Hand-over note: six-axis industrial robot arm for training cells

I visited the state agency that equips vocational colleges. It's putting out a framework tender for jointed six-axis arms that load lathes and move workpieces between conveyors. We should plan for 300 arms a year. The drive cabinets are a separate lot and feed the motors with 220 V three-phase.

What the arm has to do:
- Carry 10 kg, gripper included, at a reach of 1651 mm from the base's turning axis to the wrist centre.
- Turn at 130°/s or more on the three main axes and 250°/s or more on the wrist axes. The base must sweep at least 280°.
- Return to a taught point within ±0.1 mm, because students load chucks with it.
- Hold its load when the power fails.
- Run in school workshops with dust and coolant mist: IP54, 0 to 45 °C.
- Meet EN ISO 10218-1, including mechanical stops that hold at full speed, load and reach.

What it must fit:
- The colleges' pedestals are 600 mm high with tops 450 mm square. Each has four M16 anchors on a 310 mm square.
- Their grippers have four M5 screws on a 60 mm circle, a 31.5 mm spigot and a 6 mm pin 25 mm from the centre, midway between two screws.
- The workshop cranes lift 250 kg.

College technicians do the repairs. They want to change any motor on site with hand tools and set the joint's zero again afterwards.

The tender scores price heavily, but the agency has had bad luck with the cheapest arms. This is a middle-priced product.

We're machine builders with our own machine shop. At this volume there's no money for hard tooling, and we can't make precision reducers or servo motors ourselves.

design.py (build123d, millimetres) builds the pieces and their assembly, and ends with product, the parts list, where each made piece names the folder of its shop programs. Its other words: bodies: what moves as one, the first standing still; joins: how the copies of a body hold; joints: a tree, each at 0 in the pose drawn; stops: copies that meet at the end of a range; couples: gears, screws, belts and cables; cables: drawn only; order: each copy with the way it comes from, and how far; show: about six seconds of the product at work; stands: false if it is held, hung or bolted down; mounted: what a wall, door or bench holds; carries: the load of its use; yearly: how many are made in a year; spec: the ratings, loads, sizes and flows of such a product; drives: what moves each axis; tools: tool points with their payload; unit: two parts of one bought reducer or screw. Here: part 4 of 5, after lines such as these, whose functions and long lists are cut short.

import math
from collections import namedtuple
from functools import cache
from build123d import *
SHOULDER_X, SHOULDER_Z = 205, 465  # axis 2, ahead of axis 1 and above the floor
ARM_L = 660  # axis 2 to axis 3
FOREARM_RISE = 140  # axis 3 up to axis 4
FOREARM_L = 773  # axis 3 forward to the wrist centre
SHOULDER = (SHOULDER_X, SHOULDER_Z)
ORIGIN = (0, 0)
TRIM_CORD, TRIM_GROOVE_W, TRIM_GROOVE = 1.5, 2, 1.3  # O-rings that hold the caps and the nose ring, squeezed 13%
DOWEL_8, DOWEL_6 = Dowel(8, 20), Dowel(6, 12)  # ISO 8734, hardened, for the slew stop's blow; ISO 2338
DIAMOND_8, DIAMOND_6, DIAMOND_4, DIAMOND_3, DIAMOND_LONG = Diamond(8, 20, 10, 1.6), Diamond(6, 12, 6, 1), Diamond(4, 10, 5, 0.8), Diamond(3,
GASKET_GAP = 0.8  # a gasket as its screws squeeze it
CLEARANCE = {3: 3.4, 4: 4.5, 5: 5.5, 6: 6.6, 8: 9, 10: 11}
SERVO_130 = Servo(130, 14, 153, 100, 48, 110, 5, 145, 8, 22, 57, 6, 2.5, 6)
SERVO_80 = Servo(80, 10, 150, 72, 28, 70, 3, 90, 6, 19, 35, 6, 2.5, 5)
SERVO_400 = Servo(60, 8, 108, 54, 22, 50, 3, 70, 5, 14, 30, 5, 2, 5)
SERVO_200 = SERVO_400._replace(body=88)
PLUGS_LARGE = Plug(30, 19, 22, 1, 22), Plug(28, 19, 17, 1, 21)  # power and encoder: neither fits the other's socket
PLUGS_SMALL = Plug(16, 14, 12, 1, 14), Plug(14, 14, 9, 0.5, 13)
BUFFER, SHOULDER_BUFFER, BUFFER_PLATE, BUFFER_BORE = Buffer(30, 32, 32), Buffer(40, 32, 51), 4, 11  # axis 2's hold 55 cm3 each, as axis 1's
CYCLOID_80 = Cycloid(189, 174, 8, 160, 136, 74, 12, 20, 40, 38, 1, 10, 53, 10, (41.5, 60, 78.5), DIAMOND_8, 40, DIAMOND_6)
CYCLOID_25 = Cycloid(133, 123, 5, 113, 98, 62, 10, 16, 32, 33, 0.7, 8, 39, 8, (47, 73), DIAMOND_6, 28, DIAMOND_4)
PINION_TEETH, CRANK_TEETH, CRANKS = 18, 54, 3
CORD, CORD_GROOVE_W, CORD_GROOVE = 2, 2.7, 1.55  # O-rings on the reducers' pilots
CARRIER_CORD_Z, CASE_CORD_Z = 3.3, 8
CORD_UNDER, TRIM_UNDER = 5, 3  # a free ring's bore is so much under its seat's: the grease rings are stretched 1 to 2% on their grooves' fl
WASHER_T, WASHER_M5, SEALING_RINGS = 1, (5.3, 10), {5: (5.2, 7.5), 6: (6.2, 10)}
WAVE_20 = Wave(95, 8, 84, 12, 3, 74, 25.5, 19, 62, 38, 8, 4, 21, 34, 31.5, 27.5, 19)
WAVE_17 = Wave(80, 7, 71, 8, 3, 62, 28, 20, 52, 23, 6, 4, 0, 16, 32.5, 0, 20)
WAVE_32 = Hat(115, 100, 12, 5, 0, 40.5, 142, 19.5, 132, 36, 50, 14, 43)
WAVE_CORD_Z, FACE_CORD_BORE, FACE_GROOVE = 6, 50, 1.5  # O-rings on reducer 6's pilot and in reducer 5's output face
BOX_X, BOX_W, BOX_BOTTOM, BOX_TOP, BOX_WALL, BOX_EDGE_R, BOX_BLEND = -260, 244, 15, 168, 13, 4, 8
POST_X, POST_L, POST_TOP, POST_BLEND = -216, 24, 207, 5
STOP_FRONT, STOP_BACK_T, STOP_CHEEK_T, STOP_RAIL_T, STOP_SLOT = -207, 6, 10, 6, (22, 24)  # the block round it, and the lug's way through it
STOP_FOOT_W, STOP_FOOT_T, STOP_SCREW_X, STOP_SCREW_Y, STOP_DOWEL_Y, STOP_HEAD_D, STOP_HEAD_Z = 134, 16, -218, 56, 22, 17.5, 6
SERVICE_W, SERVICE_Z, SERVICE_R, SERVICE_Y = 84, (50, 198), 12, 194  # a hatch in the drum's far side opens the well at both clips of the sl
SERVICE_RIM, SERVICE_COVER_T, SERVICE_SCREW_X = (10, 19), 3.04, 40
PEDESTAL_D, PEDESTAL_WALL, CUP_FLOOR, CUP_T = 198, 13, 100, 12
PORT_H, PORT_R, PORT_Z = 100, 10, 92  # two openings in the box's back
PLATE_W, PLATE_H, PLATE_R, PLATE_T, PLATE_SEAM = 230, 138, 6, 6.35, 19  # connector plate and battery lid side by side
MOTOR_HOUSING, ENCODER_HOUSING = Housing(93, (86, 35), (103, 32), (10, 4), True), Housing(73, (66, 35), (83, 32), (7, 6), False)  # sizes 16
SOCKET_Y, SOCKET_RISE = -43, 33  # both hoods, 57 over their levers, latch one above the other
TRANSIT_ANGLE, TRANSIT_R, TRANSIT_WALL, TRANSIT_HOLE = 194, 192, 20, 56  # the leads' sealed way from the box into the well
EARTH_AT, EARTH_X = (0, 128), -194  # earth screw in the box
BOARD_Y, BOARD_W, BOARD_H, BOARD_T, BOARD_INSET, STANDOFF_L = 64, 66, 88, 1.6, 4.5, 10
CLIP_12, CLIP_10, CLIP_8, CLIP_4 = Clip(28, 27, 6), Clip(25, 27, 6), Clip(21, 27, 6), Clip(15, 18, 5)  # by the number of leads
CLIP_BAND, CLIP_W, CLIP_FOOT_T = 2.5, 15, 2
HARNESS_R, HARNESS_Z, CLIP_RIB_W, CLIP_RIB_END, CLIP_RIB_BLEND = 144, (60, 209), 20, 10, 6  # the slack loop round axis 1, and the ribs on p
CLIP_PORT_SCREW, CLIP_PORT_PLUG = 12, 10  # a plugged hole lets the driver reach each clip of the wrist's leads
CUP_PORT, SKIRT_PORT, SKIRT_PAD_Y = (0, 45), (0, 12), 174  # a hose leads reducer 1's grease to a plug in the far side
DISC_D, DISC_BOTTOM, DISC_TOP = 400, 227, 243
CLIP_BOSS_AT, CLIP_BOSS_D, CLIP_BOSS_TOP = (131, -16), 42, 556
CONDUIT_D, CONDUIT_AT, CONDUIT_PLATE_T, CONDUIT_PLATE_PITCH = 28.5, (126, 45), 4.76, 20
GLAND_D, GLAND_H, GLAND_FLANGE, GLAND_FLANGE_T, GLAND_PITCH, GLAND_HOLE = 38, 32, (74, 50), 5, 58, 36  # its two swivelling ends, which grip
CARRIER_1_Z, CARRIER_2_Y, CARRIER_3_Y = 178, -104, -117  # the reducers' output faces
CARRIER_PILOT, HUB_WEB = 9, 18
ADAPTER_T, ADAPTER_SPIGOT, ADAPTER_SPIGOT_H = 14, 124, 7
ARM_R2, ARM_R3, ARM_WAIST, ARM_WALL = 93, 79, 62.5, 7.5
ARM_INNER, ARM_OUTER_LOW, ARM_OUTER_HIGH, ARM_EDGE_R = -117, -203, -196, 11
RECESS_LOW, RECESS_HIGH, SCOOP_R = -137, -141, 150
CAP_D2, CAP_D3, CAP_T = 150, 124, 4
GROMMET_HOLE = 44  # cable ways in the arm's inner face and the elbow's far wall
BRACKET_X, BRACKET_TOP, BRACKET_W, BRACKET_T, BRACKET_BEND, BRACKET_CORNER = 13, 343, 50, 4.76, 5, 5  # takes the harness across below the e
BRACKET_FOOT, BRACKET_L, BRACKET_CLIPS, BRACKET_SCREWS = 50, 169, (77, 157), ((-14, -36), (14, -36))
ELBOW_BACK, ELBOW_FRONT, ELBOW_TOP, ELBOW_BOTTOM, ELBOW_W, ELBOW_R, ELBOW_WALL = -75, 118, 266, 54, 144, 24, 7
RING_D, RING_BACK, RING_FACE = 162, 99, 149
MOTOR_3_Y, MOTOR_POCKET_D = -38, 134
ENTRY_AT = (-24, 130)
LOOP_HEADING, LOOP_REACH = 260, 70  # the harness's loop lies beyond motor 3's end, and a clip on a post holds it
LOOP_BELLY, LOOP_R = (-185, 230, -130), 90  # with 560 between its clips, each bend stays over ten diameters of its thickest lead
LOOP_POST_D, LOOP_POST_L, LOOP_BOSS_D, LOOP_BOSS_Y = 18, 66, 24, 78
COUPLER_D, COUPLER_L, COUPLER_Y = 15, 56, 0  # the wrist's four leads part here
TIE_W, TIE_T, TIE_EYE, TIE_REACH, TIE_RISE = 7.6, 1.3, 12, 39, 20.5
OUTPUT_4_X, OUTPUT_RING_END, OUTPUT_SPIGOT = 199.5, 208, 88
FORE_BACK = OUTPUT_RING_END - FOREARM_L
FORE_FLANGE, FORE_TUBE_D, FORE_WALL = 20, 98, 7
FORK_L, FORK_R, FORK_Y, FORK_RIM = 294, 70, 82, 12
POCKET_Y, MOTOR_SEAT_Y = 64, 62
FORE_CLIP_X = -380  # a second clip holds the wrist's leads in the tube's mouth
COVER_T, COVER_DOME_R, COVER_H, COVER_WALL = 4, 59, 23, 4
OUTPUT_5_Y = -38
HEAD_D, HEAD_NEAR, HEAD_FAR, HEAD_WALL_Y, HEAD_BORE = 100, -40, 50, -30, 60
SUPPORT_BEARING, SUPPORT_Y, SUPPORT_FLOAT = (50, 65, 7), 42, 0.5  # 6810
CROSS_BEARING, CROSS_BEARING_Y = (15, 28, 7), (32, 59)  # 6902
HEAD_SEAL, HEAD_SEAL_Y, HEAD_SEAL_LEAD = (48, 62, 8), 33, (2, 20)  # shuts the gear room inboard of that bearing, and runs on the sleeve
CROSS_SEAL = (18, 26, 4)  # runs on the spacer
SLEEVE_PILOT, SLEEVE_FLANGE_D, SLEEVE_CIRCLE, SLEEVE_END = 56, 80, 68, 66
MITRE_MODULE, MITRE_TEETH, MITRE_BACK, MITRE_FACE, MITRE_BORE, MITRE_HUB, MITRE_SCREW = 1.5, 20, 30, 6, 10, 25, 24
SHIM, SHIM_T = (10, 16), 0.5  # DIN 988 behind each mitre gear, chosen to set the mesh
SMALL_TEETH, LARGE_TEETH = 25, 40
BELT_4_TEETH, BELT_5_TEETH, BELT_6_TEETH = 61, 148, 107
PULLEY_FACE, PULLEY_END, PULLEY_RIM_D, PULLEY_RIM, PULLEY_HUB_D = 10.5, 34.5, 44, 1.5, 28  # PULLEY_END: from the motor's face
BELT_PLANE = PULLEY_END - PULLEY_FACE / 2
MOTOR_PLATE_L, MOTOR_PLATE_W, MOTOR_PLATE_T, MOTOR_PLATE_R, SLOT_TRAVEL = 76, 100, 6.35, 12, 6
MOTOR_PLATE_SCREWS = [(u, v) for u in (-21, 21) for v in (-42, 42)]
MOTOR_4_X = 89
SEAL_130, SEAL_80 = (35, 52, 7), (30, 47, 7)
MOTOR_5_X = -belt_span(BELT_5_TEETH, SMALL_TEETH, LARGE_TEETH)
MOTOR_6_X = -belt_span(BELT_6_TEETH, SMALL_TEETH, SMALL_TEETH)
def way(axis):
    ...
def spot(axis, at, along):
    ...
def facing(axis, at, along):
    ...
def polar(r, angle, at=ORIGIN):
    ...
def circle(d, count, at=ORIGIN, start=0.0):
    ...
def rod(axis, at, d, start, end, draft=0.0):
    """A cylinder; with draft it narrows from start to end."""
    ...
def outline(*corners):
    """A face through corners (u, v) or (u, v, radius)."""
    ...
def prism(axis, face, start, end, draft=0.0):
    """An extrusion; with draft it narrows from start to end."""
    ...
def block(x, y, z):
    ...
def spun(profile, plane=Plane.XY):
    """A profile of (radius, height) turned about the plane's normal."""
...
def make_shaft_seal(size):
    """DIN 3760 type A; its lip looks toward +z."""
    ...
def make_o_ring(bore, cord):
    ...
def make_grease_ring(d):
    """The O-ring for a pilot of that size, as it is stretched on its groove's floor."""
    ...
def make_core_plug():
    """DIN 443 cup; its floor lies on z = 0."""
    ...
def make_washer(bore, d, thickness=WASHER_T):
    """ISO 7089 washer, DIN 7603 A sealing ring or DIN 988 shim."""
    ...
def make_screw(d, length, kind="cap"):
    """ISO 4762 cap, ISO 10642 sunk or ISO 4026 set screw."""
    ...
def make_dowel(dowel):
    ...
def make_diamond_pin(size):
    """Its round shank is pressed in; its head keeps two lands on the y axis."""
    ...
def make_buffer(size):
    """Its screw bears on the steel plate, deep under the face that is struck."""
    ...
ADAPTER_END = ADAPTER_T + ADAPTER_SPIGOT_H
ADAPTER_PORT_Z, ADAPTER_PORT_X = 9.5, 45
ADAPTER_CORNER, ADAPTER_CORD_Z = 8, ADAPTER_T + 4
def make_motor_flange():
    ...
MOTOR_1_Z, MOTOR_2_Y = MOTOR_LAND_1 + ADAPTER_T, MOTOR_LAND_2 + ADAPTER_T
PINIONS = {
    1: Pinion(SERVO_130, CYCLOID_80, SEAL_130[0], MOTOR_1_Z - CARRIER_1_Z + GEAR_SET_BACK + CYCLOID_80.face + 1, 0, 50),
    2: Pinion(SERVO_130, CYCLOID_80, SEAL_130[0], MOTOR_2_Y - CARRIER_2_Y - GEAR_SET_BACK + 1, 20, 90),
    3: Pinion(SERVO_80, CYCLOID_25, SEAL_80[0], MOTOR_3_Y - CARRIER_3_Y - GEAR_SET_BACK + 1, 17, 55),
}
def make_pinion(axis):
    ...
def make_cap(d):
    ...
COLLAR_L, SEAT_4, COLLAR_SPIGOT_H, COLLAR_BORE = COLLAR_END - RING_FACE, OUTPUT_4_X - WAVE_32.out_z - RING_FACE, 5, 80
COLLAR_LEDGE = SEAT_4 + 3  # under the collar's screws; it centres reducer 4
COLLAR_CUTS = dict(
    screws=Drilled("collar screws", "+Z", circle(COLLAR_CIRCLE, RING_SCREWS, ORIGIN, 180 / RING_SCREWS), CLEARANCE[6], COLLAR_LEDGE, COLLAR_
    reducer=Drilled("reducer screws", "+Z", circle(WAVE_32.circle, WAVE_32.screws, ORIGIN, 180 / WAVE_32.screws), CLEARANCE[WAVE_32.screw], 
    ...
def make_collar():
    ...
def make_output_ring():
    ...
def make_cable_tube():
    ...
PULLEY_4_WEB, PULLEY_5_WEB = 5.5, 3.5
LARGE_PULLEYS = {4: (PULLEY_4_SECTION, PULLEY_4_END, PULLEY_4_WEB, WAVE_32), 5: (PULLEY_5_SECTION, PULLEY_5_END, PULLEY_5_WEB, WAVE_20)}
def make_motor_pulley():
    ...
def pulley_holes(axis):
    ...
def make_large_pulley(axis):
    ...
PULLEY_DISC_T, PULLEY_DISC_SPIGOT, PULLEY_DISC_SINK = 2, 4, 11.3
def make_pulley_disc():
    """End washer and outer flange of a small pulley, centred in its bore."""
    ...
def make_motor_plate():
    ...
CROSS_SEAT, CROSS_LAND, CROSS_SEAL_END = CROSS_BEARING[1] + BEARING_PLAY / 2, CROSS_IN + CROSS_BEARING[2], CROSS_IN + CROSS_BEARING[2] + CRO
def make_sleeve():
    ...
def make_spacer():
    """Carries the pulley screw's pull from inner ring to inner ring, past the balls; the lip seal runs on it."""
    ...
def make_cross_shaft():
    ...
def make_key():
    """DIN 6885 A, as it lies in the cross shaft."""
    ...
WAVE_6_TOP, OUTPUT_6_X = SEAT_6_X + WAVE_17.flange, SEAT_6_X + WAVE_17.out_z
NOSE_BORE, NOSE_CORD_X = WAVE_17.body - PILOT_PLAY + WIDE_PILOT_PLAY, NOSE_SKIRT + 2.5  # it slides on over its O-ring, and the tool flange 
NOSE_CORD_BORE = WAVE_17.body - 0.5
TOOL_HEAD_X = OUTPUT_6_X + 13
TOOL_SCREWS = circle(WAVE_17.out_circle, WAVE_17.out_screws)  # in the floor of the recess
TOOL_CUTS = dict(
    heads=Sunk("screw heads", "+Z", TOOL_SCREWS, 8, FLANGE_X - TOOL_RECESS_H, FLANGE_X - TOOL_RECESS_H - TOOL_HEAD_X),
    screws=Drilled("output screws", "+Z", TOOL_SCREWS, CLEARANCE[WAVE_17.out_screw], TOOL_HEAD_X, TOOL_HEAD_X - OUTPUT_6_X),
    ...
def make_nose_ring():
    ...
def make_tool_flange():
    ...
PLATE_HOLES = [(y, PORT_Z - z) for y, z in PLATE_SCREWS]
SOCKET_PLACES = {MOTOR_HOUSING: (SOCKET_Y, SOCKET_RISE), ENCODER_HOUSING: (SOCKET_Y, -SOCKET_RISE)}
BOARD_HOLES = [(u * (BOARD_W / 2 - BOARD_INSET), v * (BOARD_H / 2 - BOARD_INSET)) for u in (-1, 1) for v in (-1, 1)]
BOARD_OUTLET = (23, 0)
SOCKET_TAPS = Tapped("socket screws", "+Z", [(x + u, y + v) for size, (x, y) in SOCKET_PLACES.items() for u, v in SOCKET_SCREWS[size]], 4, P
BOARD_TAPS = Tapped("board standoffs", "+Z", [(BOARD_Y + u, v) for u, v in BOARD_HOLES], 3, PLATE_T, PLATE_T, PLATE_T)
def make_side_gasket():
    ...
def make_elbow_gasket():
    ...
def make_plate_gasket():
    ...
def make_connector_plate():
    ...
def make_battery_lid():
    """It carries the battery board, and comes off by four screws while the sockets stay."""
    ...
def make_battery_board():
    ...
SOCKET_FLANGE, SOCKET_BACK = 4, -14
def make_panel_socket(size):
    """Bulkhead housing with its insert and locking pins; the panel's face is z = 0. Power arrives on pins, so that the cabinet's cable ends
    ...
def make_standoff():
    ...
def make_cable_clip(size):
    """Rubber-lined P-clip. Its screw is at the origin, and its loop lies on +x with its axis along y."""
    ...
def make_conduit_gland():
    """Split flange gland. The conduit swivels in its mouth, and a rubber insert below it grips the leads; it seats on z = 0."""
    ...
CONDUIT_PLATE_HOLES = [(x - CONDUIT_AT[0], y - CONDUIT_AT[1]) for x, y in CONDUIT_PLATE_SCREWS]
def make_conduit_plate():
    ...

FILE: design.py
# The harness bracket's foot lies on y = 0; its leg runs along +y with its top on z = 0.
BRACKET_CLIP_HOLES = [(CLIP_8.reach - BRACKET_X, y) for y in BRACKET_CLIPS]
BRACKET_TAPS = Tapped("clip screws", "+Z", BRACKET_CLIP_HOLES, 6, 0, BRACKET_T, BRACKET_T)


def make_harness_bracket():
    with BuildPart() as bracket:
        with BuildSketch(Plane.YZ):
            add(outline((0, -BRACKET_FOOT), (BRACKET_T, -BRACKET_FOOT), (BRACKET_T, -BRACKET_T, BRACKET_BEND), (BRACKET_L, -BRACKET_T), (BRACKET_L, 0), (0, 0, BRACKET_BEND + BRACKET_T)))
        extrude(amount=BRACKET_W / 2, both=True)
        fillet(bracket.edges().filter_by(Axis.Z).group_by(Axis.Y)[-1] + bracket.edges().filter_by(Axis.Y).group_by(Axis.Z)[0], BRACKET_CORNER)
        machine([Drilled("foot screws", "+Y", BRACKET_SCREWS, CLEARANCE[6], BRACKET_T, BRACKET_T), BRACKET_TAPS])
    return bracket.part


def make_clip_post():
    with BuildPart() as post:
        with BuildSketch():
            Circle(LOOP_POST_D / 2)
            Circle(CLEARANCE[6] / 2, mode=Mode.SUBTRACT)
        extrude(amount=LOOP_POST_L)
    return post.part


def make_cable_tie():
    """Cable tie with an eyelet, drawn round the four couplers. It lies as a P-clip does."""
    middles = [(COUPLER_TIE.inverse() * place).position for place in COUPLERS]
    bundle = Wire.make_polygon([(at.X, at.Z) for at in middles])
    with BuildPart() as tie:
        add(block((-7, TIE_REACH), (-TIE_EYE / 2, TIE_EYE / 2), (0, CLIP_FOOT_T)))
        add(block((TIE_REACH - 3, TIE_REACH + 3), (-TIE_W / 2, TIE_W / 2), (0, TIE_RISE)))
        add(prism("Y", Face(bundle.offset_2d(COUPLER_D / 2 + TIE_T)), -TIE_W / 2, TIE_W / 2))
        add(prism("Y", Face(bundle.offset_2d(COUPLER_D / 2)), -TIE_W, TIE_W), mode=Mode.SUBTRACT)
        add(rod("Z", ORIGIN, CLEARANCE[6], 0, CLIP_FOOT_T), mode=Mode.SUBTRACT)
    return tie.part


def make_grommet(hole, wall, bores):
    """Split grommet with bores (place, diameter). The wall lies from z = 0 down."""
    r, lip = hole / 2, hole / 2 + 2.5
    with BuildPart() as grommet:
        add(spun([(0, 2), (lip, 2, 1.5), (lip, 0), (r, 0), (r, -wall), (lip, -wall), (lip, -wall - 2, 1.5), (0, -wall - 2)]))
        for at, d in bores:
            add(rod("Z", at, d, 2, -wall - 2), mode=Mode.SUBTRACT)
    return grommet.part


def make_coupler():
    """A mated pair of push-pull connectors, along z."""
    r, half = COUPLER_D / 2, COUPLER_L / 2
    with BuildPart() as coupler:
        add(spun([(0, -half), (4.5, -half), (r, 8 - half), (r, half - 8), (4.5, half), (0, half)]))
    return coupler.part


FITTING_H, EARTH_TAG_T, EARTH_TAG_END = 19, 0.8, (21.5, 0, 2)


def make_hose_fitting():
    """Straight push-in fitting M6 for a 6 mm hose; it seats on z = 0."""
    with BuildPart() as fitting:
        add(spun([(1.5, -5), (3, -5), (3, 0), (5.9, 0), (5.9, FITTING_H - 2.5), (5, FITTING_H - 2.5), (5, FITTING_H), (3, FITTING_H), (3, 2), (1.5, 2)]))
        with BuildSketch():
            RegularPolygon(6, 6, major_radius=False)
            Circle(3, mode=Mode.SUBTRACT)
        extrude(amount=4)
    return fitting.part


def make_earth_tag():
    """Crimp ring terminal M6; its wire leaves along +x."""
    with BuildPart() as tag:
        with BuildSketch():
            Circle(6)
            with Locations((6, 0)):
                Rectangle(12, 3.4)
            Circle(3.2, mode=Mode.SUBTRACT)
        extrude(amount=EARTH_TAG_T)
        add(rod("X", EARTH_TAG_END[1:], 4.9, 11, EARTH_TAG_END[0]))
    return tag.part


# ================================================================ places, in the pose with the lower arm upright and the forearm level
def on(axis, at, along, turn=0.0):
    return facing(axis, at, along).location * Rot(0, 0, turn)


def ring_of(frame, axis, points, along):
    return [frame * on(axis, at, along) for at in points]


AT_SHOULDER = Pos(SHOULDER_X, 0, SHOULDER_Z)
AT_ELBOW = AT_SHOULDER * Pos(0, 0, ARM_L)
AT_WRIST = AT_ELBOW * Pos(FOREARM_L, 0, FOREARM_RISE)
CYCLOIDS = {1: on("+Z", ORIGIN, CARRIER_1_Z), 2: on("-Y", SHOULDER, CARRIER_2_Y), 3: AT_ELBOW * on("-Y", ORIGIN, CARRIER_3_Y)}
WAVES = {4: AT_ELBOW * on("+X", AXIS_4, OUTPUT_4_X - WAVE_32.out_z), 5: AT_WRIST * on("+Y", ORIGIN, OUTPUT_5_Y - WAVE_20.out_z), 6: AT_WRIST * on("+X", ORIGIN, SEAT_6_X)}

# Each motor's flange face; on the belt stages +x points to the driven pulley.
FACES = {1: on("-Z", ORIGIN, MOTOR_1_Z), 2: on("-Y", SHOULDER, MOTOR_2_Y), 3: AT_ELBOW * on("-Y", ORIGIN, MOTOR_3_Y),
         4: AT_ELBOW * on("+X", MOTOR_4, MOTOR_4_X, -90), 5: AT_WRIST * on("-Y", (MOTOR_5_X, 0), -MOTOR_SEAT_Y), 6: AT_WRIST * on("+Y", (MOTOR_6_X, 0), MOTOR_SEAT_Y)}
SERVOS = {1: SERVO_130, 2: SERVO_130, 3: SERVO_80, 4: SERVO_400, 5: SERVO_200, 6: SERVO_200}
CASES = {k: FACES[k] * Rot(0, 0, turn) for k, turn in {1: 0, 2: 0, 3: 180, 4: -90, 5: -90, 6: 90}.items()}
ROTORS = {k: face * Rot(0, 0, 180 * (k == 5)) for k, face in FACES.items()}
PLUG_SIDE = {1: -1, 2: -1, 3: -1, 4: 1, 5: -1, 6: 1}
PLUGS = {k: [CASES[k] * Plane((x, 0, z), x_dir=(0, 0, PLUG_SIDE[k]), z_dir=(-1, 0, 0)).location for _, x, z in sockets(servo)] for k, servo in SERVOS.items()}
CRANK_PLACES = {k: [CYCLOIDS[k] * Location(at, 180 / CRANK_TEETH) for at in circle(2 * crank_r(p.unit), CRANKS)] for k, p in PINIONS.items()}
INPUT_ENDS = {k: WAVES[k] * on("-Z", ORIGIN, -LARGE_PULLEYS[k][3].in_z) for k in (4, 5)}
CROSS, ALONG_6 = AT_WRIST * on("+Y", ORIGIN, 0), AT_WRIST * on("+X", ORIGIN, 0)
MITRES = [CROSS, ALONG_6 * Rot(0, 0, 180 / MITRE_TEETH)]
SMALL_PULLEYS = [ROTORS[4], ROTORS[5], ROTORS[6], CROSS * Pos(0, 0, MOTOR_SEAT_Y)]
COLLAR, OUTPUT_RING = AT_ELBOW * on("+X", AXIS_4, RING_FACE), AT_ELBOW * on("+X", AXIS_4, OUTPUT_4_X)
SIDES = [AT_WRIST * on(axis, FORK_MID, way(axis).Y * FORK_Y) for axis in ("-Y", "+Y")]
BACK = AT_ELBOW * on("-X", (0, BACK_COVER_MID), ELBOW_BACK, 180)
PORT = on("-X", (0, PORT_Z), PLATE_X)
OVER_GASKET = Pos(0, 0, GASKET_GAP)
PLATE = PORT * OVER_GASKET
BOARD = PLATE * on("-Z", (BOARD_Y, 0), -STANDOFF_L)
DISC_CLIPS = [on("+Z", at, DISC_TOP, angle + 180) for at, angle in zip(TURRET_CLIPS, TURRET_CLIP_ANGLES)]
WRIST_CLIPS = [AT_ELBOW * on("+Y", ROLL_CLIP, CLIP_LUG_Y, -90), AT_WRIST * on("+Y", FORE_CLIP, CLIP_LUG_Y, -90)]
CLIP_PORTS = [AT_ELBOW * on("+Y", ROLL_CLIP, ELBOW_W / 2), AT_WRIST * on("+Y", FORE_CLIP, FORE_TUBE_D / 2 - 0.4)]
SERVICE_COVER, CONDUIT_PLATE = on("+Y", SERVICE_MID, SERVICE_Y), on("+Z", CONDUIT_AT, CLIP_BOSS_TOP)
GLANDS = [CONDUIT_PLATE * Pos(0, 0, CONDUIT_PLATE_T), AT_SHOULDER * on("+Y", (0, GLAND_Z), ARM_INNER)]
COUPLER_TIE = AT_ELBOW * on("-X", COUPLER_CLIP, COUPLER_LUG_X, -90)
BRACKET = AT_SHOULDER * Pos(BRACKET_X, ARM_INNER, BRACKET_TOP)
SMALL_CLIPS = [*[BRACKET * on("+Z", at, 0, 180) for at in BRACKET_CLIP_HOLES], AT_ELBOW * on("+Y", LOOP_POST, LOOP_POST_Y, -LOOP_HEADING - 90)]
STOP_BLOCK, OVER_CLIP = Pos(0, 0, POST_TOP), Pos(0, 0, CLIP_FOOT_T)
BUFFERS = [*STOP_FACES, *[AT_SHOULDER * place for place in LUG_3_FACES]]
ADAPTERS = {1: FACES[1] * Rot(0, 0, -90), 2: FACES[2] * Rot(0, 0, 90)}
CAPS = {CAP_D2: AT_SHOULDER * on("-Y", ORIGIN, RECESS_LOW + CAP_T), CAP_D3: AT_ELBOW * on("-Y", ORIGIN, RECESS_HIGH + CAP_T)}
PINION_ENDS = {k: ROTORS[k] * Pos(0, 0, p.reach) for k, p in PINIONS.items()}
PLATE_SEATS = [*ring_of(FACES[4], "-Z", MOTOR_PLATE_SCREWS, 0), *[place for k in (5, 6) for place in ring_of(FACES[k], "+Z", MOTOR_PLATE_SCREWS, MOTOR_PLATE_T)]]
OVER_WASHER = Pos(0, 0, WASHER_T)
EARTH = on("-X", EARTH_AT, EARTH_X, 90)
FITTINGS = [on("-Z", CUP_PORT, CUP_FLOOR - CUP_T), on("-Y", SKIRT_PORT, SKIRT_PAD_Y)]
GREASE_PLUGS = [on("+Y", SKIRT_PORT, SKIRT_Y - 0.3), *[place * on("+X", (0, ADAPTER_PORT_Z), SERVO_130.side / 2) for place in ADAPTERS.values()],
                AT_ELBOW * on("-Z", BELLY_PORT, BELLY_PORT_Z + 0.3), *[AT_WRIST * on(f.axis, f.points[0], f.mouth + 0.3) for f in (HEAD_CUTS["fill"], HEAD_CUTS["vent"])]]
# The arm's two grease ports are tapped right through and open over the cranks, so a headed screw on a copper ring shuts each
HUB_PORTS = [AT_SHOULDER * on("-Y", ARM_CUTS["port_2"].points[0], CARRIER_2_Y - HUB_WEB), AT_SHOULDER * on("-Y", ARM_CUTS["port_3"].points[0], CARRIER_3_Y - HUB_3_WEB)]


def in_hole(frame, hole, dowel, sunk=0, k=0):
    """A dowel's place, pressed half its length into a reamed hole."""
    return frame * on(hole.axis, hole.points[k], hole.mouth) * Pos(0, 0, -(sunk or dowel.length / 2))


def beside_pilot(frame, hole, pin, centre=ORIGIN, sunk=0):
    """A diamond pin's place, with its lands across the radius from the pilot's centre."""
    inward = facing(hole.axis, hole.points[0], hole.mouth).to_local_coords(spot(hole.axis, centre, hole.mouth))
    return in_hole(frame, hole, pin, sunk or pin.shank) * Rot(0, 0, math.degrees(math.atan2(inward.Y, inward.X)))


def beside_dowel(frame, pair, pin, sunk=0):
    """A diamond pin's place in the first of two holes; a round dowel stands in the second."""
    return beside_pilot(frame, pair, pin, pair.points[1], sunk)


# Each kind of dowel, and for each copy the piece that it is pressed into and its place.
HERE, FLANGE_PAIRS = Location(), [TURRET_CUTS[f"flange_dowels_{k}"] for k in (1, 2)]
DOWELS = {
    DOWEL_8: [("Base-1", in_hole(HERE, BASE_CUTS["stop_dowels"], DOWEL_8, STOP_DOWEL_SUNK, 1))],
    DOWEL_6: [("Elbow housing-1", in_hole(AT_ELBOW, ELBOW_CUTS["dowel_4"], DOWEL_6)), *[("Turret-1", in_hole(HERE, pair, DOWEL_6, k=1)) for pair in FLANGE_PAIRS]],
    DIAMOND_8: [("Turret-1", beside_pilot(HERE, TURRET_CUTS["dowel_1"], DIAMOND_8)), ("Lower arm-1", beside_pilot(AT_SHOULDER, ARM_CUTS["dowel_2"], DIAMOND_8)),
                ("Base-1", beside_dowel(HERE, BASE_CUTS["stop_dowels"], DIAMOND_8, STOP_DOWEL_SUNK))],
    DIAMOND_6: [("Base-1", beside_pilot(HERE, BASE_CUTS["dowel"], DIAMOND_6)), ("Turret-1", beside_pilot(HERE, TURRET_CUTS["dowel_2"], DIAMOND_6, SHOULDER)),
                ("Lower arm-1", beside_pilot(AT_SHOULDER, ARM_CUTS["dowel_3"], DIAMOND_6, ELBOW)), ("Collar-1", beside_pilot(COLLAR, COLLAR_CUTS["reducer_dowel"], DIAMOND_6)),
                *[("Turret-1", beside_dowel(HERE, pair, DIAMOND_6)) for pair in FLANGE_PAIRS]],
    DIAMOND_4: [("Elbow housing-1", beside_pilot(AT_ELBOW, ELBOW_CUTS["dowel_3"], DIAMOND_4)), ("Wrist head-1", beside_pilot(AT_WRIST, HEAD_CUTS["dowel_5"], DIAMOND_4)),
                ("Tool flange-1", beside_pilot(ALONG_6, TOOL_CUTS["dowel"], DIAMOND_4))],
    DIAMOND_3: [("Forearm-1", beside_pilot(AT_WRIST, FOREARM_CUTS["dowel_5"], DIAMOND_3)), ("Wrist head-1", beside_pilot(AT_WRIST, HEAD_CUTS["dowel_6"], DIAMOND_3))],
    DIAMOND_LONG: [("Forearm-1", beside_pilot(AT_WRIST, FOREARM_CUTS["dowel_4"], DIAMOND_LONG))],
}


# ================================================================ harness
# Lead: (axis, 0 power and brake or 1 encoder, diameter)
LEADS = [(5, 0, 6.5), (6, 1, 5.5), (6, 0, 6.5), (5, 1, 5.5), (4, 0, 6.5), (4, 1, 5.5), (3, 0, 8), (3, 1, 5.5), (2, 0, 10), (2, 1, 5.5), (1, 0, 10), (1, 1, 5.5)]
# Their places across the bundle. Where it is clipped they touch, within 27.7, 24.5, 20.4 and 14.8; it opens where each lead has a hole or a coupler of its own.
LAY_12 = [(3.2, -5.2), (-2.5, 10.8), (-0.9, -0.2), (11, -1.2), (5.5, 1.1), (-10.9, -2), (4, 9), (1.6, -11), (-5.2, -7.2), (9.1, -6.4), (-7.4, 4.9), (9.7, 5.4)]
LAY_10 = [(2.4, -1.4), (-4.6, 8.3), (-2.7, 2.6), (9.3, -2), (8.1, 3.9), (-8.6, 1.4), (2.1, 8), (1.8, -9.3), (-4.9, -5.4), (6.6, -6.8)]
LAY_8 = [(0.8, -1.2), (-5.3, 5.2), (-4.6, -5.2), (5.8, -4.7), (6.8, 1.2), (-7.4, 0.2), (1.4, 6), (0.9, -7.4)]
LAY_4 = [polar(r, 45 + 90 * k) for k, r in enumerate((3.9, 4.6, 3.9, 4.6))]
LAY_BASE = [(1.4 * u, 1.4 * v) for u, v in LAY_12]
LAY_ENTRY = [*circle(12.4, 4, ORIGIN, 45), (12.5, 0), (-11.6, 0)]
LAY_COUPLERS = circle((COUPLER_D + 0.02) * math.sqrt(2), 4, ORIGIN, 45)
HAIRPIN_ANGLE, RETURN_ANGLE, RETURN_Z = -45, 197, 168  # the rolling bend of axis 1's loop, and the fixed one that takes it up into the hood
CONDUIT_WAY = [(126, 45, 668, 95), (114, 160, 800, 95), (262, 262, 716, 85), (272, 96, 622, 95), (205, -25, 650, 150)]  # as it stands under its own weight
RETURN_R = 23  # behind the couplers the wrist's leads turn back to axis 4
LOOP_LAY = 6.75  # the bundle is twisted so much at each station of the conduit and of the elbow's loop, and enters the elbow square
PIN_ORDER = (3, 1, 5, 4, 2, 6)  # the axes along each socket
Corner = namedtuple("Corner", "body point radius lay name", defaults=(0, None, ""))  # a lay holds until the next one
Station = namedtuple("Station", "body point heading corner")


def bent(corners):
    """Stations along straight runs that are joined by arcs at the corners."""
    points = [Vector(c.point) for c in corners]
    out = [Station(corners[0].body, points[0], (points[1] - points[0]).normalized(), corners[0])]
    for k, corner in enumerate(corners[1:-1], 1):
        a, b = (points[k] - points[k - 1]).normalized(), (points[k + 1] - points[k]).normalized()
        half = math.radians(a.get_angle(b)) / 2
        if half < 0.02:
            out.append(Station(corner.body, points[k], a, corner))
            continue
        run, sag = corner.radius * math.tan(half), corner.radius / math.cos(half) - corner.radius
        arc = [(points[k] - a * run, a), (points[k] + (b - a).normalized() * sag, (a + b).normalized()), (points[k] + b * run, b)]
        out += [Station(corner.body, p, d, corner) for p, d in (arc if half > 0.3 else arc[1:2]) if (p - out[-1].point).length > 6]
    return [*out, Station(corners[-1].body, points[-1], (points[-1] - points[-2]).normalized(), corners[-1])]


def round_axis_1(body, angles, heights, radius=HARNESS_R, lay=None, name=""):
    return [Corner(body, (*polar(HARNESS_R / math.cos(math.radians(10)), angle), z), radius, lay, name) for angle, z in zip(angles, heights)]


def through_clip(body, place, size, sense, lay=None, name=""):
    """The two ends of a clip's loop; sense is the bundle's way along the clip's y."""
    return in_frame(body, place, [(size.reach, end * sense * CLIP_W / 2, clip_height(size), 0, lay, name) for end in (-1, 1)])


def in_frame(body, frame, corners):
    return [Corner(body, (frame * Pos(*c[:3])).position, *c[3:]) for c in corners]


@cache
def trunk():
    """The bundle's stations, each with its cross-section's frame. Motor k's leads leave it at the corner named "motor k"."""
    (low, high), top, inside, (x, z) = HARNESS_Z, DISC_TOP + clip_height(CLIP_10), ARM_INNER - 40, ENTRY_AT
    on_bracket, bend_out = BRACKET_TOP + clip_height(CLIP_8), HARNESS_R + 14
    (tail_x, tail_z), (held_x, held_z) = polar(75, LOOP_HEADING, LOOP_AT), polar(-CLIP_W, LOOP_HEADING, LOOP_AT)
    corners = [
        *in_frame("base", TRANSIT.location, [(0, 0, 4, 0, LAY_BASE), (0, 0, -TRANSIT_WALL - 3), (0, 0, -TRANSIT_WALL - 50, 46)]),
        *round_axis_1("base", [152], [low + 8], 70, LAY_12, "well"), *round_axis_1("base", (126, 102), [low] * 2, 100), *through_clip("base", LOOP_SEATS[0], CLIP_12, -1),
        *round_axis_1("base", (78, 54, 30, 6), [low] * 4, 100),
        Corner("base", (*polar(bend_out, HAIRPIN_ANGLE), low), 72), Corner("turret", (*polar(bend_out, HAIRPIN_ANGLE), high), 72),
        *round_axis_1("turret", (6, 30, 54, 78), [high] * 4, 100), *through_clip("turret", LOOP_SEATS[1], CLIP_12, -1),
        *round_axis_1("turret", (102, 126, 156), (high, high - 8, RETURN_Z), 100),
        Corner("turret", (*polar(bend_out - 6, RETURN_ANGLE), RETURN_Z), 45), Corner("turret", (*polar(bend_out - 6, RETURN_ANGLE), top + 4), 45),
        *round_axis_1("turret", [160], [top + 4], 100, name="hood"), Corner("turret", (*polar(HARNESS_R + 1, 140), top + 2), 100, name="motor 1"),
        *round_axis_1("turret", [124], [top], 100, LAY_10, "disc"), *through_clip("turret", DISC_CLIPS[0], CLIP_10, 1), Corner("turret", (*polar(HARNESS_R / math.cos(math.radians(17)), 95), top), 100),
        *through_clip("turret", DISC_CLIPS[1], CLIP_10, 1, name="motor 2"),
        *in_frame("turret", Location(), [(124, 120, top, 45, LAY_8, "riser"), (*CONDUIT_AT, 350, 45), (*CONDUIT_AT, CLIP_BOSS_TOP)]),
        *in_frame("turret", GLANDS[0], [(0, 0, GLAND_H / 2, 0, None, "conduit"), (0, 0, GLAND_H)]),
        *[Corner(("turret", "arm")[k > 1], at, radius, None, "loop") for k, (*at, radius) in enumerate(CONDUIT_WAY)],
        *in_frame("arm", GLANDS[1], [(0, 0, GLAND_H), (0, 0, GLAND_H / 2, 0, None, "arm")]),
        *in_frame("arm", AT_SHOULDER, [(0, inside, GLAND_Z, 35), (0, inside, GROMMET_Z, 35), (0, -103, GROMMET_Z, 100), (0, -62, on_bracket, 100)]),
        *through_clip("arm", SMALL_CLIPS[0], CLIP_8, -1), *in_frame("arm", AT_SHOULDER, [(0, LOOP_Y, on_bracket, LOOP_R)]),
        *in_frame("arm", AT_ELBOW, [(*LOOP_BELLY, LOOP_R, None, "loop")]),
        *in_frame("elbow", AT_ELBOW, [(tail_x, LOOP_Y, tail_z, LOOP_R), (held_x, LOOP_Y, held_z, 0, None, "motor 3"), (x, LOOP_Y, z, 45), (x, ELBOW_W / 2 + 3, z, 0, LAY_ENTRY, "entry"),
                                      (x, ELBOW_W / 2 - ELBOW_WALL - 2.5, z, 0, None, "motor 4"), (x, COUPLER_Y + COUPLER_L / 2, z, 0, LAY_COUPLERS, "couplers"), (x, COUPLER_Y, z)]),
    ]
    frames, up, lay = [], TRANSIT.x_dir, None
    for station in bent(corners):
        up, lay = (up - station.heading * up.dot(station.heading)).normalized(), station.corner.lay or lay
        if station.corner.name == "loop":
            up = up.rotate(Axis((0, 0, 0), station.heading), LOOP_LAY)
        frames.append((station, Plane(station.point, x_dir=up, z_dir=station.heading), lay))
    return frames


def trunk_index(name):
    return max(k for k, (station, *_) in enumerate(trunk()) if station.corner.name == name)


def lead_places(lay):
    return [(at, d) for at, (_, _, d) in zip(lay, LEADS)]


BASE_TRANSIT = trunk()[0][1].location * Pos(0, 0, 4 + TRANSIT_WALL)
ELBOW_TRANSIT = trunk()[trunk_index("entry")][1].location * Pos(0, 0, 3 + ELBOW_WALL)
COUPLERS = [trunk()[trunk_index("couplers")][1].location * Pos(*at, COUPLER_L / 2) for at in LAY_COUPLERS]


def wrist_way(k):
    """A wrist lead's corners from its coupler, through the clip on axis 4 and the tube, to the end of the forearm's clip."""
    start, offset = (COUPLERS[k] * Pos(0, 0, COUPLER_L / 2)).position, Vector(0, *LAY_4[k])
    rear, front = ([c._replace(point=c.point + offset) for c in through_clip(body, place, CLIP_4, 1)] for body, place in zip(("elbow", "forearm"), WRIST_CLIPS))
    (_, y, z), outer = rear[0].point, offset.Y < 0
    back, turn = start.Y - RETURN_R - 1 - COUPLER_D / 2 * outer, rear[0].point.X - RETURN_R - 5 - offset.Y
    tube = in_frame("forearm", Pos(offset) * AT_WRIST, [(FORE_BACK - 5, 0, 0, 200), (FORE_CLIP_X - 60, 0, CLIP_4.reach, 200)])
    return [Corner("elbow", start), *[Corner("elbow", at, RETURN_R) for at in ((start.X, back, start.Z), (turn, back, z), (turn, y, z))], *rear, *tube, *front]


def between(start, leaving, end, arriving):
    """Where two arcs meet that join a start to an end, and their heading there."""
    chord, both = end - start, leaving + arriving
    a, b = 2 * (1 - leaving.dot(arriving)), chord.dot(both)
    run = chord.dot(chord) / (b + math.sqrt(b * b + a * chord.dot(chord)))
    near, far = start + leaving * run, end - arriving * run
    return (near + far) / 2, (far - near).normalized()


def cable(d, through, finish="black rubber"):
    return {"d": d, "finish": finish, "through": [[body, list(point), list(heading)] for body, point, heading in through]}


def harness():
    tails = {  # corners from the trunk to each plug
        (1, 0): [(-80, 130, 272, 35), (-100, 128, 347, 33)], (1, 1): [(-70, 126, 280, 25), (-40, 95, 330, 40), (-50, 85, 432, 25), (-69.5, 50, 432, 20)],
        (2, 0): [(104.5, 140, 266, 36), (104.5, 114, 370, 60)], (2, 1): [(120, 160, 275, 40), (135.5, 199, 380, 60)],
        (3, 0): [(215, 150, 1260, 35), (254, 98, 1245, 35)], (3, 1): [(215, 160, 1260, 30), (251, 123, 1245, 30)],
        (4, 0): [(200, 39, 1290, 24)], (4, 1): [(175, 37, 1295, 24)],
        (5, 0): [(650, 12, 39, 40)], (5, 1): [(652, 37, 37, 30)], (6, 0): [(650, -12, 39, 40)], (6, 1): [(652, -37, 37, 30)],
    }
    cables, forward = [], (1, 0, 0)
    pin = lambda socket, u, v=0: (PLATE * Pos(SOCKET_Y + u, (SOCKET_RISE, -SOCKET_RISE)[socket] + v, PLATE_T + SOCKET_BACK)).position
    for k, (axis, kind, d) in enumerate(LEADS):
        run = [(station.body, frame.from_local_coords(lay[k]), station.heading) for station, frame, lay in trunk()[:trunk_index(f"motor {axis}" if axis < 5 else "couplers") + 1]]
        start = pin(kind, (12, 8)[kind] * (PIN_ORDER.index(axis) - 2.5))
        run = [("base", start, forward), ("base", *between(start, Vector(forward), *run[0][1:])), *run]
        if axis > 4:
            cables.append(cable(d, run))
            run = [station[:3] for station in bent(wrist_way(k))]
        plug, owner = sockets(SERVOS[axis])[kind][0], {1: "turret", 2: "turret", 3: "elbow", 4: "elbow"}.get(axis, "forearm")
        mouth = (PLUGS[axis][kind] * Pos(0, plug.outlet, plug.height / 2)).position
        lift = Vector(0, 0, AT_WRIST.position.Z * (axis > 4))
        body, point, heading = run[-1]
        lead_off = Corner(body, point + heading * (22 if axis == 4 else 12), 22 if axis == 4 else 3.2 * d)
        tail = bent([Corner(body, point), lead_off, *[Corner(owner, Vector(c[:3]) + lift, c[3]) for c in tails[axis, kind]], Corner(owner, mouth)])
        cables.append(cable(d, [*run[:-1], *[s[:3] for s in tail if s.corner is not lead_off or axis == 4]]))
    outlet, tag = (BOARD * Pos(*BOARD_OUTLET, BOARD_T + 7)).position, (EARTH * Pos(*EARTH_TAG_END)).position
    cup, skirt = ((place * Pos(0, 0, FITTING_H)).position for place in FITTINGS)
    sleeve = lambda d, start, end: cable(d, [station[:3] for station, *_ in trunk()[trunk_index(start):trunk_index(end) + 1]], "black plastic")
    return [*cables, sleeve(CLIP_12.bore, "well", "hood"), sleeve(CLIP_10.bore, "disc", "motor 2"), sleeve(CLIP_8.bore, "riser", "conduit"), sleeve(CONDUIT_D, "conduit", "arm"),
            sleeve(CLIP_8.bore, "arm", "motor 3"),
            cable(4.5, [("base", outlet, forward), ("base", (BOX_X + 60, BOARD_Y, PORT_Z - 30), (0, -1, -0.3)), ("base", pin(1, 24, 9) + (28, 30, -8), (0, -1, 0)), ("base", pin(1, 24, 9), (-1, 0, 0))]),
            cable(3.6, [("base", pin(0, 35, -10), forward), ("base", (EARTH_X - 16, EARTH_AT[0], tag.Z - 22), (1, 0, 0.3)), ("base", tag, (0, 0, 1))], "#9ac43c rubber"),
            cable(6, [("base", cup, (0, 0, -1)), ("base", (0, cup.Y + 45, skirt.Z), (0, 1, 0)), ("base", skirt, (0, 1, 0))], "white plastic")]


# ================================================================ assembly
if __name__ == "__main__":
    screw = cache(make_screw)
    servo_case, servo_shaft, plug = cache(make_servo_case), cache(make_servo_shaft), cache(make_plug)
    case, carrier, crank = cache(make_cycloid_case), cache(make_cycloid_carrier), cache(make_cycloid_crank)
    o_ring, shaft_seal, bearing_ring, clip = cache(make_o_ring), cache(make_shaft_seal), cache(make_bearing_ring), cache(make_cable_clip)
    motor_flange, motor_plate, motor_pulley, pulley_disc = make_motor_flange(), make_motor_plate(), make_motor_pulley(), make_pulley_disc()
    side_cover, side_gasket, mitre_gear = make_side_cover(), make_side_gasket(), make_mitre_gear()
    standoff, buffer, grommet = make_standoff(), cache(make_buffer), make_grommet(GROMMET_HOLE, ARM_WALL, [(ORIGIN, CLIP_8.bore)])
    washer, coupler, hose_fitting, dowel = cache(make_washer), make_coupler(), make_hose_fitting(), cache(make_dowel)
    grease_ring, gland, diamond_pin = cache(make_grease_ring), make_conduit_gland(), cache(make_diamond_pin)
    big, small, shoulder_joints = CYCLOID_80, CYCLOID_25, (1, 2)
    assembly = Compound(children=[
        make_base(),  # Base-1
        make_turret(),  # Turret-1
        AT_SHOULDER * make_lower_arm(),  # Lower arm-1
        AT_ELBOW * make_elbow_housing(),  # Elbow housing-1
        AT_WRIST * make_forearm(),  # Forearm-1
        AT_WRIST * make_wrist_head(),  # Wrist head-1
        ALONG_6 * make_tool_flange(),  # Tool flange-1
        *[place * dowel(DOWEL_8) for _, place in DOWELS[DOWEL_8]],  # Large dowel
        *[place * dowel(DOWEL_6) for _, place in DOWELS[DOWEL_6]],  # Medium dowel
        *[place * diamond_pin(DIAMOND_8) for _, place in DOWELS[DIAMOND_8]],  # Large diamond pin

        *[place * diamond_pin(DIAMOND_6) for _, place in DOWELS[DIAMOND_6]],  # Medium diamond pin
        *[place * diamond_pin(DIAMOND_4) for _, place in DOWELS[DIAMOND_4]],  # Small dowel
        *[place * diamond_pin(DIAMOND_3) for _, place in DOWELS[DIAMOND_3]],  # Wrist dowel
        *[place * diamond_pin(DIAMOND_LONG) for _, place in DOWELS[DIAMOND_LONG]],  # Forearm dowel

        STOP_BLOCK * make_stop_block(),  # Stop block-1
        *[place * screw(10, 25) for place in ring_of(STOP_BLOCK, "+Z", STOP_SCREWS, STOP_HEAD_Z)],  # Stop block screw
        *[place * buffer(SHOULDER_BUFFER) for place in BUFFERS[:2]],  # Shoulder buffer
        *[place * buffer(BUFFER) for place in BUFFERS[2:]],  # Stop buffer
        *[place * Pos(0, 0, BUFFER_PLATE) * screw(6, 12) for place in BUFFERS],  # Buffer screw
        STOP_BLOCK * Pos((STOP_FRONT + STOP_FLOOR) / 2, 0, STOP_LEVEL) * make_slew_buffer(),  # Slew buffer-1
        SERVICE_COVER * make_service_cover(),  # Service cover-1
        *[place * screw(5, 10) for place in ring_of(SERVICE_COVER, "+Z", SERVICE_HOLES, SERVICE_COVER_T)],  # Service cover screw

        PORT * make_plate_gasket(),  # Plate gasket-1
        PLATE * make_connector_plate(),  # Connector plate-1
        PLATE * make_battery_lid(),  # Battery lid-1
        *[place * screw(5, 14) for place in ring_of(PLATE, "+Z", PLATE_HOLES, PLATE_T)],  # Plate screw
        PLATE * on("+Z", SOCKET_PLACES[MOTOR_HOUSING], PLATE_T) * make_panel_socket(MOTOR_HOUSING),  # Motor socket-1
        PLATE * on("+Z", SOCKET_PLACES[ENCODER_HOUSING], PLATE_T) * make_panel_socket(ENCODER_HOUSING),  # Encoder socket-1
        *[place * screw(4, 10) for place in ring_of(PLATE, "+Z", SOCKET_TAPS.points, PLATE_T + SOCKET_FLANGE)],  # Socket screw
        *[place * standoff for place in ring_of(PLATE, "-Z", BOARD_TAPS.points, 0)],  # Standoff
        BOARD * make_battery_board(),  # Battery board-1
        *[place * screw(3, 6) for place in ring_of(BOARD, "+Z", BOARD_HOLES, BOARD_T)],  # Board screw
        EARTH * make_earth_tag(),  # Earth tag-1
        EARTH * Pos(0, 0, EARTH_TAG_T) * screw(6, 10),  # Earth screw-1
        *[place * hose_fitting for place in FITTINGS],  # Hose fitting

        *[CYCLOIDS[k] * case(big) for k in shoulder_joints],  # Large reducer case
        *[CYCLOIDS[k] * carrier(big) for k in shoulder_joints],  # Large reducer carrier
        *[place * crank(big) for k in shoulder_joints for place in CRANK_PLACES[k]],  # Large reducer crank
        *[CYCLOIDS[k] * Pos(0, 0, -big.seat - CASE_CORD_Z) * grease_ring(big.pilot) for k in shoulder_joints],  # Large case O-ring
        *[CYCLOIDS[k] * Pos(0, 0, -CARRIER_CORD_Z) * grease_ring(big.carrier) for k in shoulder_joints],  # Large carrier O-ring
        *[place * screw(8, 35) for k in shoulder_joints for place in ring_of(CYCLOIDS[k], "+Z", case_screws(big), -big.flange_front)],  # Large case screw
        *[place * screw(10, 35) for k in shoulder_joints for place in ring_of(CYCLOIDS[k], "+Z", carrier_bolts(big), HUB_WEB)],  # Large carrier bolt
        *[ADAPTERS[k] * motor_flange for k in shoulder_joints],  # Motor flange
        *[ADAPTERS[k] * Pos(0, 0, ADAPTER_CORD_Z) * grease_ring(ADAPTER_SPIGOT) for k in shoulder_joints],  # Motor flange O-ring
        *[FACES[k] * Pos(0, 0, ADAPTER_END - SEAL_130[2]) * shaft_seal(SEAL_130) for k in shoulder_joints],  # Large pinion seal
        *[CASES[k] * servo_case(SERVO_130) for k in shoulder_joints],  # Large servo
        *[ROTORS[k] * servo_shaft(SERVO_130) for k in shoulder_joints],  # Large servo shaft
        *[place * screw(8, 50) for k in shoulder_joints for place in ring_of(FACES[k], "-Z", motor_screws(SERVO_130), -SERVO_130.flange)],  # Large servo screw
        ROTORS[1] * make_pinion(1),  # Base pinion-1
        PINION_ENDS[1] * OVER_WASHER * screw(6, PINIONS[1].screw_l),  # Base pinion screw-1
        ROTORS[2] * make_pinion(2),  # Shoulder pinion-1
        PINION_ENDS[2] * OVER_WASHER * screw(6, PINIONS[2].screw_l),  # Shoulder pinion screw-1
        *[place * washer(*SEALING_RINGS[6]) for place in (PINION_ENDS[1], PINION_ENDS[2], *HUB_PORTS)],  # Large sealing ring
        CAPS[CAP_D2] * make_cap(CAP_D2),  # Shoulder cap-1
        CAPS[CAP_D2] * Pos(0, 0, CAP_T / 2) * o_ring(CAP_D2 - TRIM_UNDER, TRIM_CORD),  # Shoulder cap O-ring-1

        CYCLOIDS[3] * case(small),  # Elbow reducer case-1
        CYCLOIDS[3] * carrier(small),  # Elbow reducer carrier-1
        *[place * crank(small) for place in CRANK_PLACES[3]],  # Elbow reducer crank
        CYCLOIDS[3] * Pos(0, 0, -small.seat - CASE_CORD_Z) * grease_ring(small.pilot),  # Elbow case O-ring-1
        CYCLOIDS[3] * Pos(0, 0, -CARRIER_CORD_Z) * grease_ring(small.carrier),  # Elbow carrier O-ring-1
        *[place * screw(5, 25) for place in ring_of(CYCLOIDS[3], "+Z", case_screws(small), -small.flange_front)],  # Elbow case screw
        *[place * screw(8, 25) for place in ring_of(CYCLOIDS[3], "+Z", carrier_bolts(small), HUB_3_WEB)],  # Elbow carrier bolt
        AT_ELBOW * on("-Y", ORIGIN, BELLY_FLOOR + SEAL_80[2]) * shaft_seal(SEAL_80),  # Elbow pinion seal-1
        CASES[3] * servo_case(SERVO_80),  # Elbow servo-1
        ROTORS[3] * servo_shaft(SERVO_80),  # Elbow servo shaft-1
        *[place * screw(6, 18) for place in ring_of(FACES[3], "-Z", motor_screws(SERVO_80), -SERVO_80.flange)],  # Elbow servo screw
        ROTORS[3] * make_pinion(3),  # Elbow pinion-1
        PINION_ENDS[3] * OVER_WASHER * screw(5, PINIONS[3].screw_l),  # Elbow pinion screw-1
        PINION_ENDS[3] * washer(*SEALING_RINGS[5]),  # Elbow sealing ring-1
        CAPS[CAP_D3] * make_cap(CAP_D3),  # Elbow cap-1
        CAPS[CAP_D3] * Pos(0, 0, CAP_T / 2) * o_ring(CAP_D3 - TRIM_UNDER, TRIM_CORD),  # Elbow cap O-ring-1
        *[place * screw(6, 6, "set") for place in GREASE_PLUGS],  # Grease plug
        *[place * OVER_WASHER * screw(6, 10) for place in HUB_PORTS],  # Grease port screw

        COLLAR * make_collar(),  # Collar-1
        *[place * screw(6, 25) for place in ring_of(COLLAR, "+Z", COLLAR_CUTS["screws"].points, COLLAR_LEDGE)],  # Collar screw
        WAVES[4] * make_hat_housing(WAVE_32),  # Roll reducer housing-1
        WAVES[4] * make_hat_output(WAVE_32),  # Roll reducer output-1
        WAVES[4] * make_wave_input(WAVE_32),  # Roll reducer input-1
        *[place * screw(5, 25) for place in ring_of(COLLAR, "-Z", COLLAR_CUTS["reducer"].points, -COLLAR_SPIGOT_H)],  # Roll reducer screw
        INPUT_ENDS[4] * make_large_pulley(4),  # Roll pulley-1
        *[place * screw(3, 10) for place in ring_of(INPUT_ENDS[4], "+Z", pulley_holes(4).points, PULLEY_4_WEB)],  # Roll pulley screw
        OUTPUT_RING * make_cable_tube(),  # Cable tube-1
        OUTPUT_RING * make_output_ring(),  # Output ring-1
        *[place * screw(5, 40) for place in ring_of(WAVES[4], "-Z", FORE_SCREWS, WAVE_32.out_z - WAVE_32.flange)],  # Forearm screw
        CASES[4] * servo_case(SERVO_400),  # Roll servo-1
        ROTORS[4] * servo_shaft(SERVO_400),  # Roll servo shaft-1
        *[CASES[k] * servo_case(SERVO_200) for k in (5, 6)],  # Wrist servo
        *[ROTORS[k] * servo_shaft(SERVO_200) for k in (5, 6)],  # Wrist servo shaft
        *[FACES[k] * motor_plate for k in (4, 5, 6)],  # Motor plate
        *[place * screw(5, 14) for k in (4, 5, 6) for place in ring_of(FACES[k], "-Z", motor_screws(SERVO_400), -SERVO_400.flange)],  # Small servo screw
        *[place * washer(*WASHER_M5) for place in PLATE_SEATS],  # Motor plate washer
        *[place * OVER_WASHER * screw(5, 14) for place in PLATE_SEATS],  # Motor plate screw
        *[place * motor_pulley for place in SMALL_PULLEYS],  # Small pulley
        *[place * Pos(0, 0, PULLEY_END) * pulley_disc for place in SMALL_PULLEYS],  # Pulley disc
        *[place * Pos(0, 0, PULLEY_END + PULLEY_DISC_T - 0.05) * screw(5, 16, "sunk") for place in SMALL_PULLEYS],  # Pulley screw
        FACES[4] * Pos(0, 0, BELT_PLANE) * make_belt(BELT_4_TEETH, SMALL_TEETH, LARGE_TEETH),  # Roll belt-1
        FACES[5] * Pos(0, 0, BELT_PLANE) * make_belt(BELT_5_TEETH, SMALL_TEETH, LARGE_TEETH),  # Bend belt-1
        FACES[6] * Pos(0, 0, BELT_PLANE) * make_belt(BELT_6_TEETH, SMALL_TEETH, SMALL_TEETH),  # Twist belt-1
        BACK * make_elbow_gasket(),  # Elbow gasket-1
        BACK * OVER_GASKET * make_elbow_cover(),  # Elbow cover-1
        *[place * screw(4, 20) for place in ring_of(BACK * OVER_GASKET, "+Z", BACK_COVER_HOLES, BACK_COVER_SEAT)],  # Elbow cover screw

        WAVES[5] * make_wave_housing(WAVE_20, WAVE_20.flange),  # Bend reducer housing-1
        WAVES[5] * make_wave_output(WAVE_20),  # Bend reducer output-1
        WAVES[5] * make_wave_input(WAVE_20),  # Bend reducer input-1
        *[place * screw(3, 14) for place in ring_of(WAVES[5], "-Z", FOREARM_CUTS["reducer"].points, 0)],  # Bend reducer screw
        INPUT_ENDS[5] * make_large_pulley(5),  # Bend pulley-1
        *[place * screw(3, 8) for place in ring_of(INPUT_ENDS[5], "+Z", pulley_holes(5).points, PULLEY_5_WEB)],  # Bend pulley screw
        *[place * screw(4, 16) for place in ring_of(AT_WRIST, "+Y", HEAD_CUTS["bolts"].points, HEAD_WALL_Y)],  # Head screw
        CROSS * Pos(0, 0, SUPPORT_Y) * bearing_ring(SUPPORT_BEARING, True),  # Support bearing outer-1
        CROSS * Pos(0, 0, SUPPORT_Y) * bearing_ring(SUPPORT_BEARING, False),  # Support bearing inner-1
        CROSS * on("-Z", ORIGIN, HEAD_SEAL_Y + HEAD_SEAL[2]) * shaft_seal(HEAD_SEAL),  # Head seal-1
        CROSS * on("-Z", ORIGIN, HEAD_WALL_Y - 1) * make_core_plug(),  # Core plug-1
        CROSS * Pos(0, 0, OUTPUT_5_Y - FACE_GROOVE / 2) * o_ring(FACE_CORD_BORE, CORD),  # Bend output O-ring-1
        CROSS * make_sleeve(),  # Bearing sleeve-1
        *[place * screw(4, 12) for place in ring_of(CROSS, "+Z", SLEEVE_SCREWS, SLEEVE_END)],  # Sleeve screw
        *[CROSS * Pos(0, 0, y) * bearing_ring(CROSS_BEARING, True) for y in CROSS_BEARING_Y],  # Cross bearing outer
        *[CROSS * Pos(0, 0, y) * bearing_ring(CROSS_BEARING, False) for y in CROSS_BEARING_Y],  # Cross bearing inner
        CROSS * make_cross_shaft(),  # Cross shaft-1
        CROSS * make_spacer(),  # Spacer-1
        CROSS * on("-Z", ORIGIN, CROSS_SEAL_END) * shaft_seal(CROSS_SEAL),  # Cross seal-1
        CROSS * make_key(),  # Key-1
        *[place * mitre_gear for place in MITRES],  # Mitre gear
        *[place * Pos(0, 0, MITRE_BACK) * washer(*SHIM, SHIM_T) for place in MITRES],  # Gear shim
        *[place * on("+X", (0, MITRE_SCREW), MITRE_HUB / 2) * screw(4, 8, "set") for place in MITRES],  # Gear set screw
        WAVES[6] * Rot(0, 0, 180 / WAVE_17.screws) * make_wave_housing(WAVE_17, 0),  # Twist reducer housing-1
        WAVES[6] * Pos(0, 0, -WAVE_CORD_Z) * grease_ring(WAVE_17.body),  # Twist pilot O-ring-1
        WAVES[6] * make_wave_output(WAVE_17),  # Twist reducer output-1
        MITRES[1] * Pos(0, 0, SEAT_6_X) * make_wave_input(WAVE_17),  # Twist reducer input-1
        *[place * screw(3, 16) for place in ring_of(ALONG_6, "+Z", HEAD_CUTS["reducer"].points, WAVE_6_TOP)],  # Twist reducer screw
        ALONG_6 * make_nose_ring(),  # Nose ring-1
        ALONG_6 * Pos(0, 0, NOSE_CORD_X) * o_ring(NOSE_CORD_BORE, TRIM_CORD),  # Nose O-ring-1
        *[place * screw(4, 20) for place in ring_of(ALONG_6, "+Z", TOOL_SCREWS, TOOL_HEAD_X)],  # Tool flange screw
        *[place * side_gasket for place in SIDES],  # Side gasket
        *[place * OVER_GASKET * side_cover for place in SIDES],  # Side cover
        *[place * screw(4, 12, "sunk") for side in SIDES for place in ring_of(side * OVER_GASKET, "+Z", SIDE_COVER_HOLES, COVER_T - 0.02)],  # Side cover screw

        *[PLUGS[k][0] * plug(PLUGS_LARGE[0]) for k in shoulder_joints],  # Large power plug
        *[PLUGS[k][1] * plug(PLUGS_LARGE[1]) for k in shoulder_joints],  # Large encoder plug
        *[PLUGS[k][0] * plug(PLUGS_SMALL[0]) for k in (3, 4, 5, 6)],  # Small power plug
        *[PLUGS[k][1] * plug(PLUGS_SMALL[1]) for k in (3, 4, 5, 6)],  # Small encoder plug
        BRACKET * make_harness_bracket(),  # Harness bracket-1
        *[place * screw(6, 12) for place in ring_of(BRACKET, "+Y", BRACKET_SCREWS, BRACKET_T)],  # Bracket screw
        *[place * clip(CLIP_12) for place in LOOP_SEATS],  # Large cable clip
        *[place * clip(CLIP_10) for place in DISC_CLIPS],  # Medium cable clip
        *[place * clip(CLIP_8) for place in SMALL_CLIPS],  # Small cable clip
        *[place * OVER_CLIP * screw(6, 10) for place in (*LOOP_SEATS, *DISC_CLIPS, *SMALL_CLIPS[:-1], COUPLER_TIE)],  # Clip screw
        AT_ELBOW * on("+Y", LOOP_POST, LOOP_BOSS_Y) * make_clip_post(),  # Clip post-1
        SMALL_CLIPS[-1] * OVER_CLIP * screw(6, 80),  # Clip post screw-1
        *[place * clip(CLIP_4) for place in WRIST_CLIPS],  # Wrist cable clip
        *[place * OVER_CLIP * screw(CLIP_4.screw, 10) for place in WRIST_CLIPS],  # Wrist clip screw
        *[place * screw(CLIP_PORT_SCREW, CLIP_PORT_PLUG, "set") for place in CLIP_PORTS],  # Access plug
        CONDUIT_PLATE * make_conduit_plate(),  # Conduit plate-1
        *[place * screw(6, 14) for place in ring_of(CONDUIT_PLATE, "+Z", CONDUIT_PLATE_HOLES, CONDUIT_PLATE_T)],  # Conduit plate screw
        *[place * gland for place in GLANDS],  # Conduit gland
        *[place * screw(5, 12) for seat in GLANDS for place in ring_of(seat, "+Z", GLAND_SCREWS, GLAND_FLANGE_T)],  # Gland screw
        AT_SHOULDER * on("+Y", (0, GROMMET_Z), ARM_INNER) * grommet,  # Grommet-1
        BASE_TRANSIT * make_grommet(TRANSIT_HOLE, TRANSIT_WALL, lead_places(LAY_BASE)),  # Base transit-1
        ELBOW_TRANSIT * make_grommet(GROMMET_HOLE, ELBOW_WALL, lead_places(LAY_ENTRY)),  # Elbow transit-1
        COUPLERS[0] * coupler,  # Bend power coupler-1
        COUPLERS[3] * coupler,  # Bend encoder coupler-1
        COUPLERS[2] * coupler,  # Twist power coupler-1
        COUPLERS[1] * coupler,  # Twist encoder coupler-1
        COUPLER_TIE * make_cable_tie(),  # Cable tie-1
    ])


# ================================================================ product
def named(piece, first, last=None):
    return [f"{piece}-{k}" for k in range(first, (last or first) + 1)]


def one(*pieces, copy=1):
    return [f"{piece}-{copy}" for piece in pieces]


def nth(piece, count, k):
    """The k-th set of so many copies."""
    return named(piece, count * (k - 1) + 1, count * k)


def made(folder, material, finish):
    return {"folder": folder, "material": material, "finish": finish}
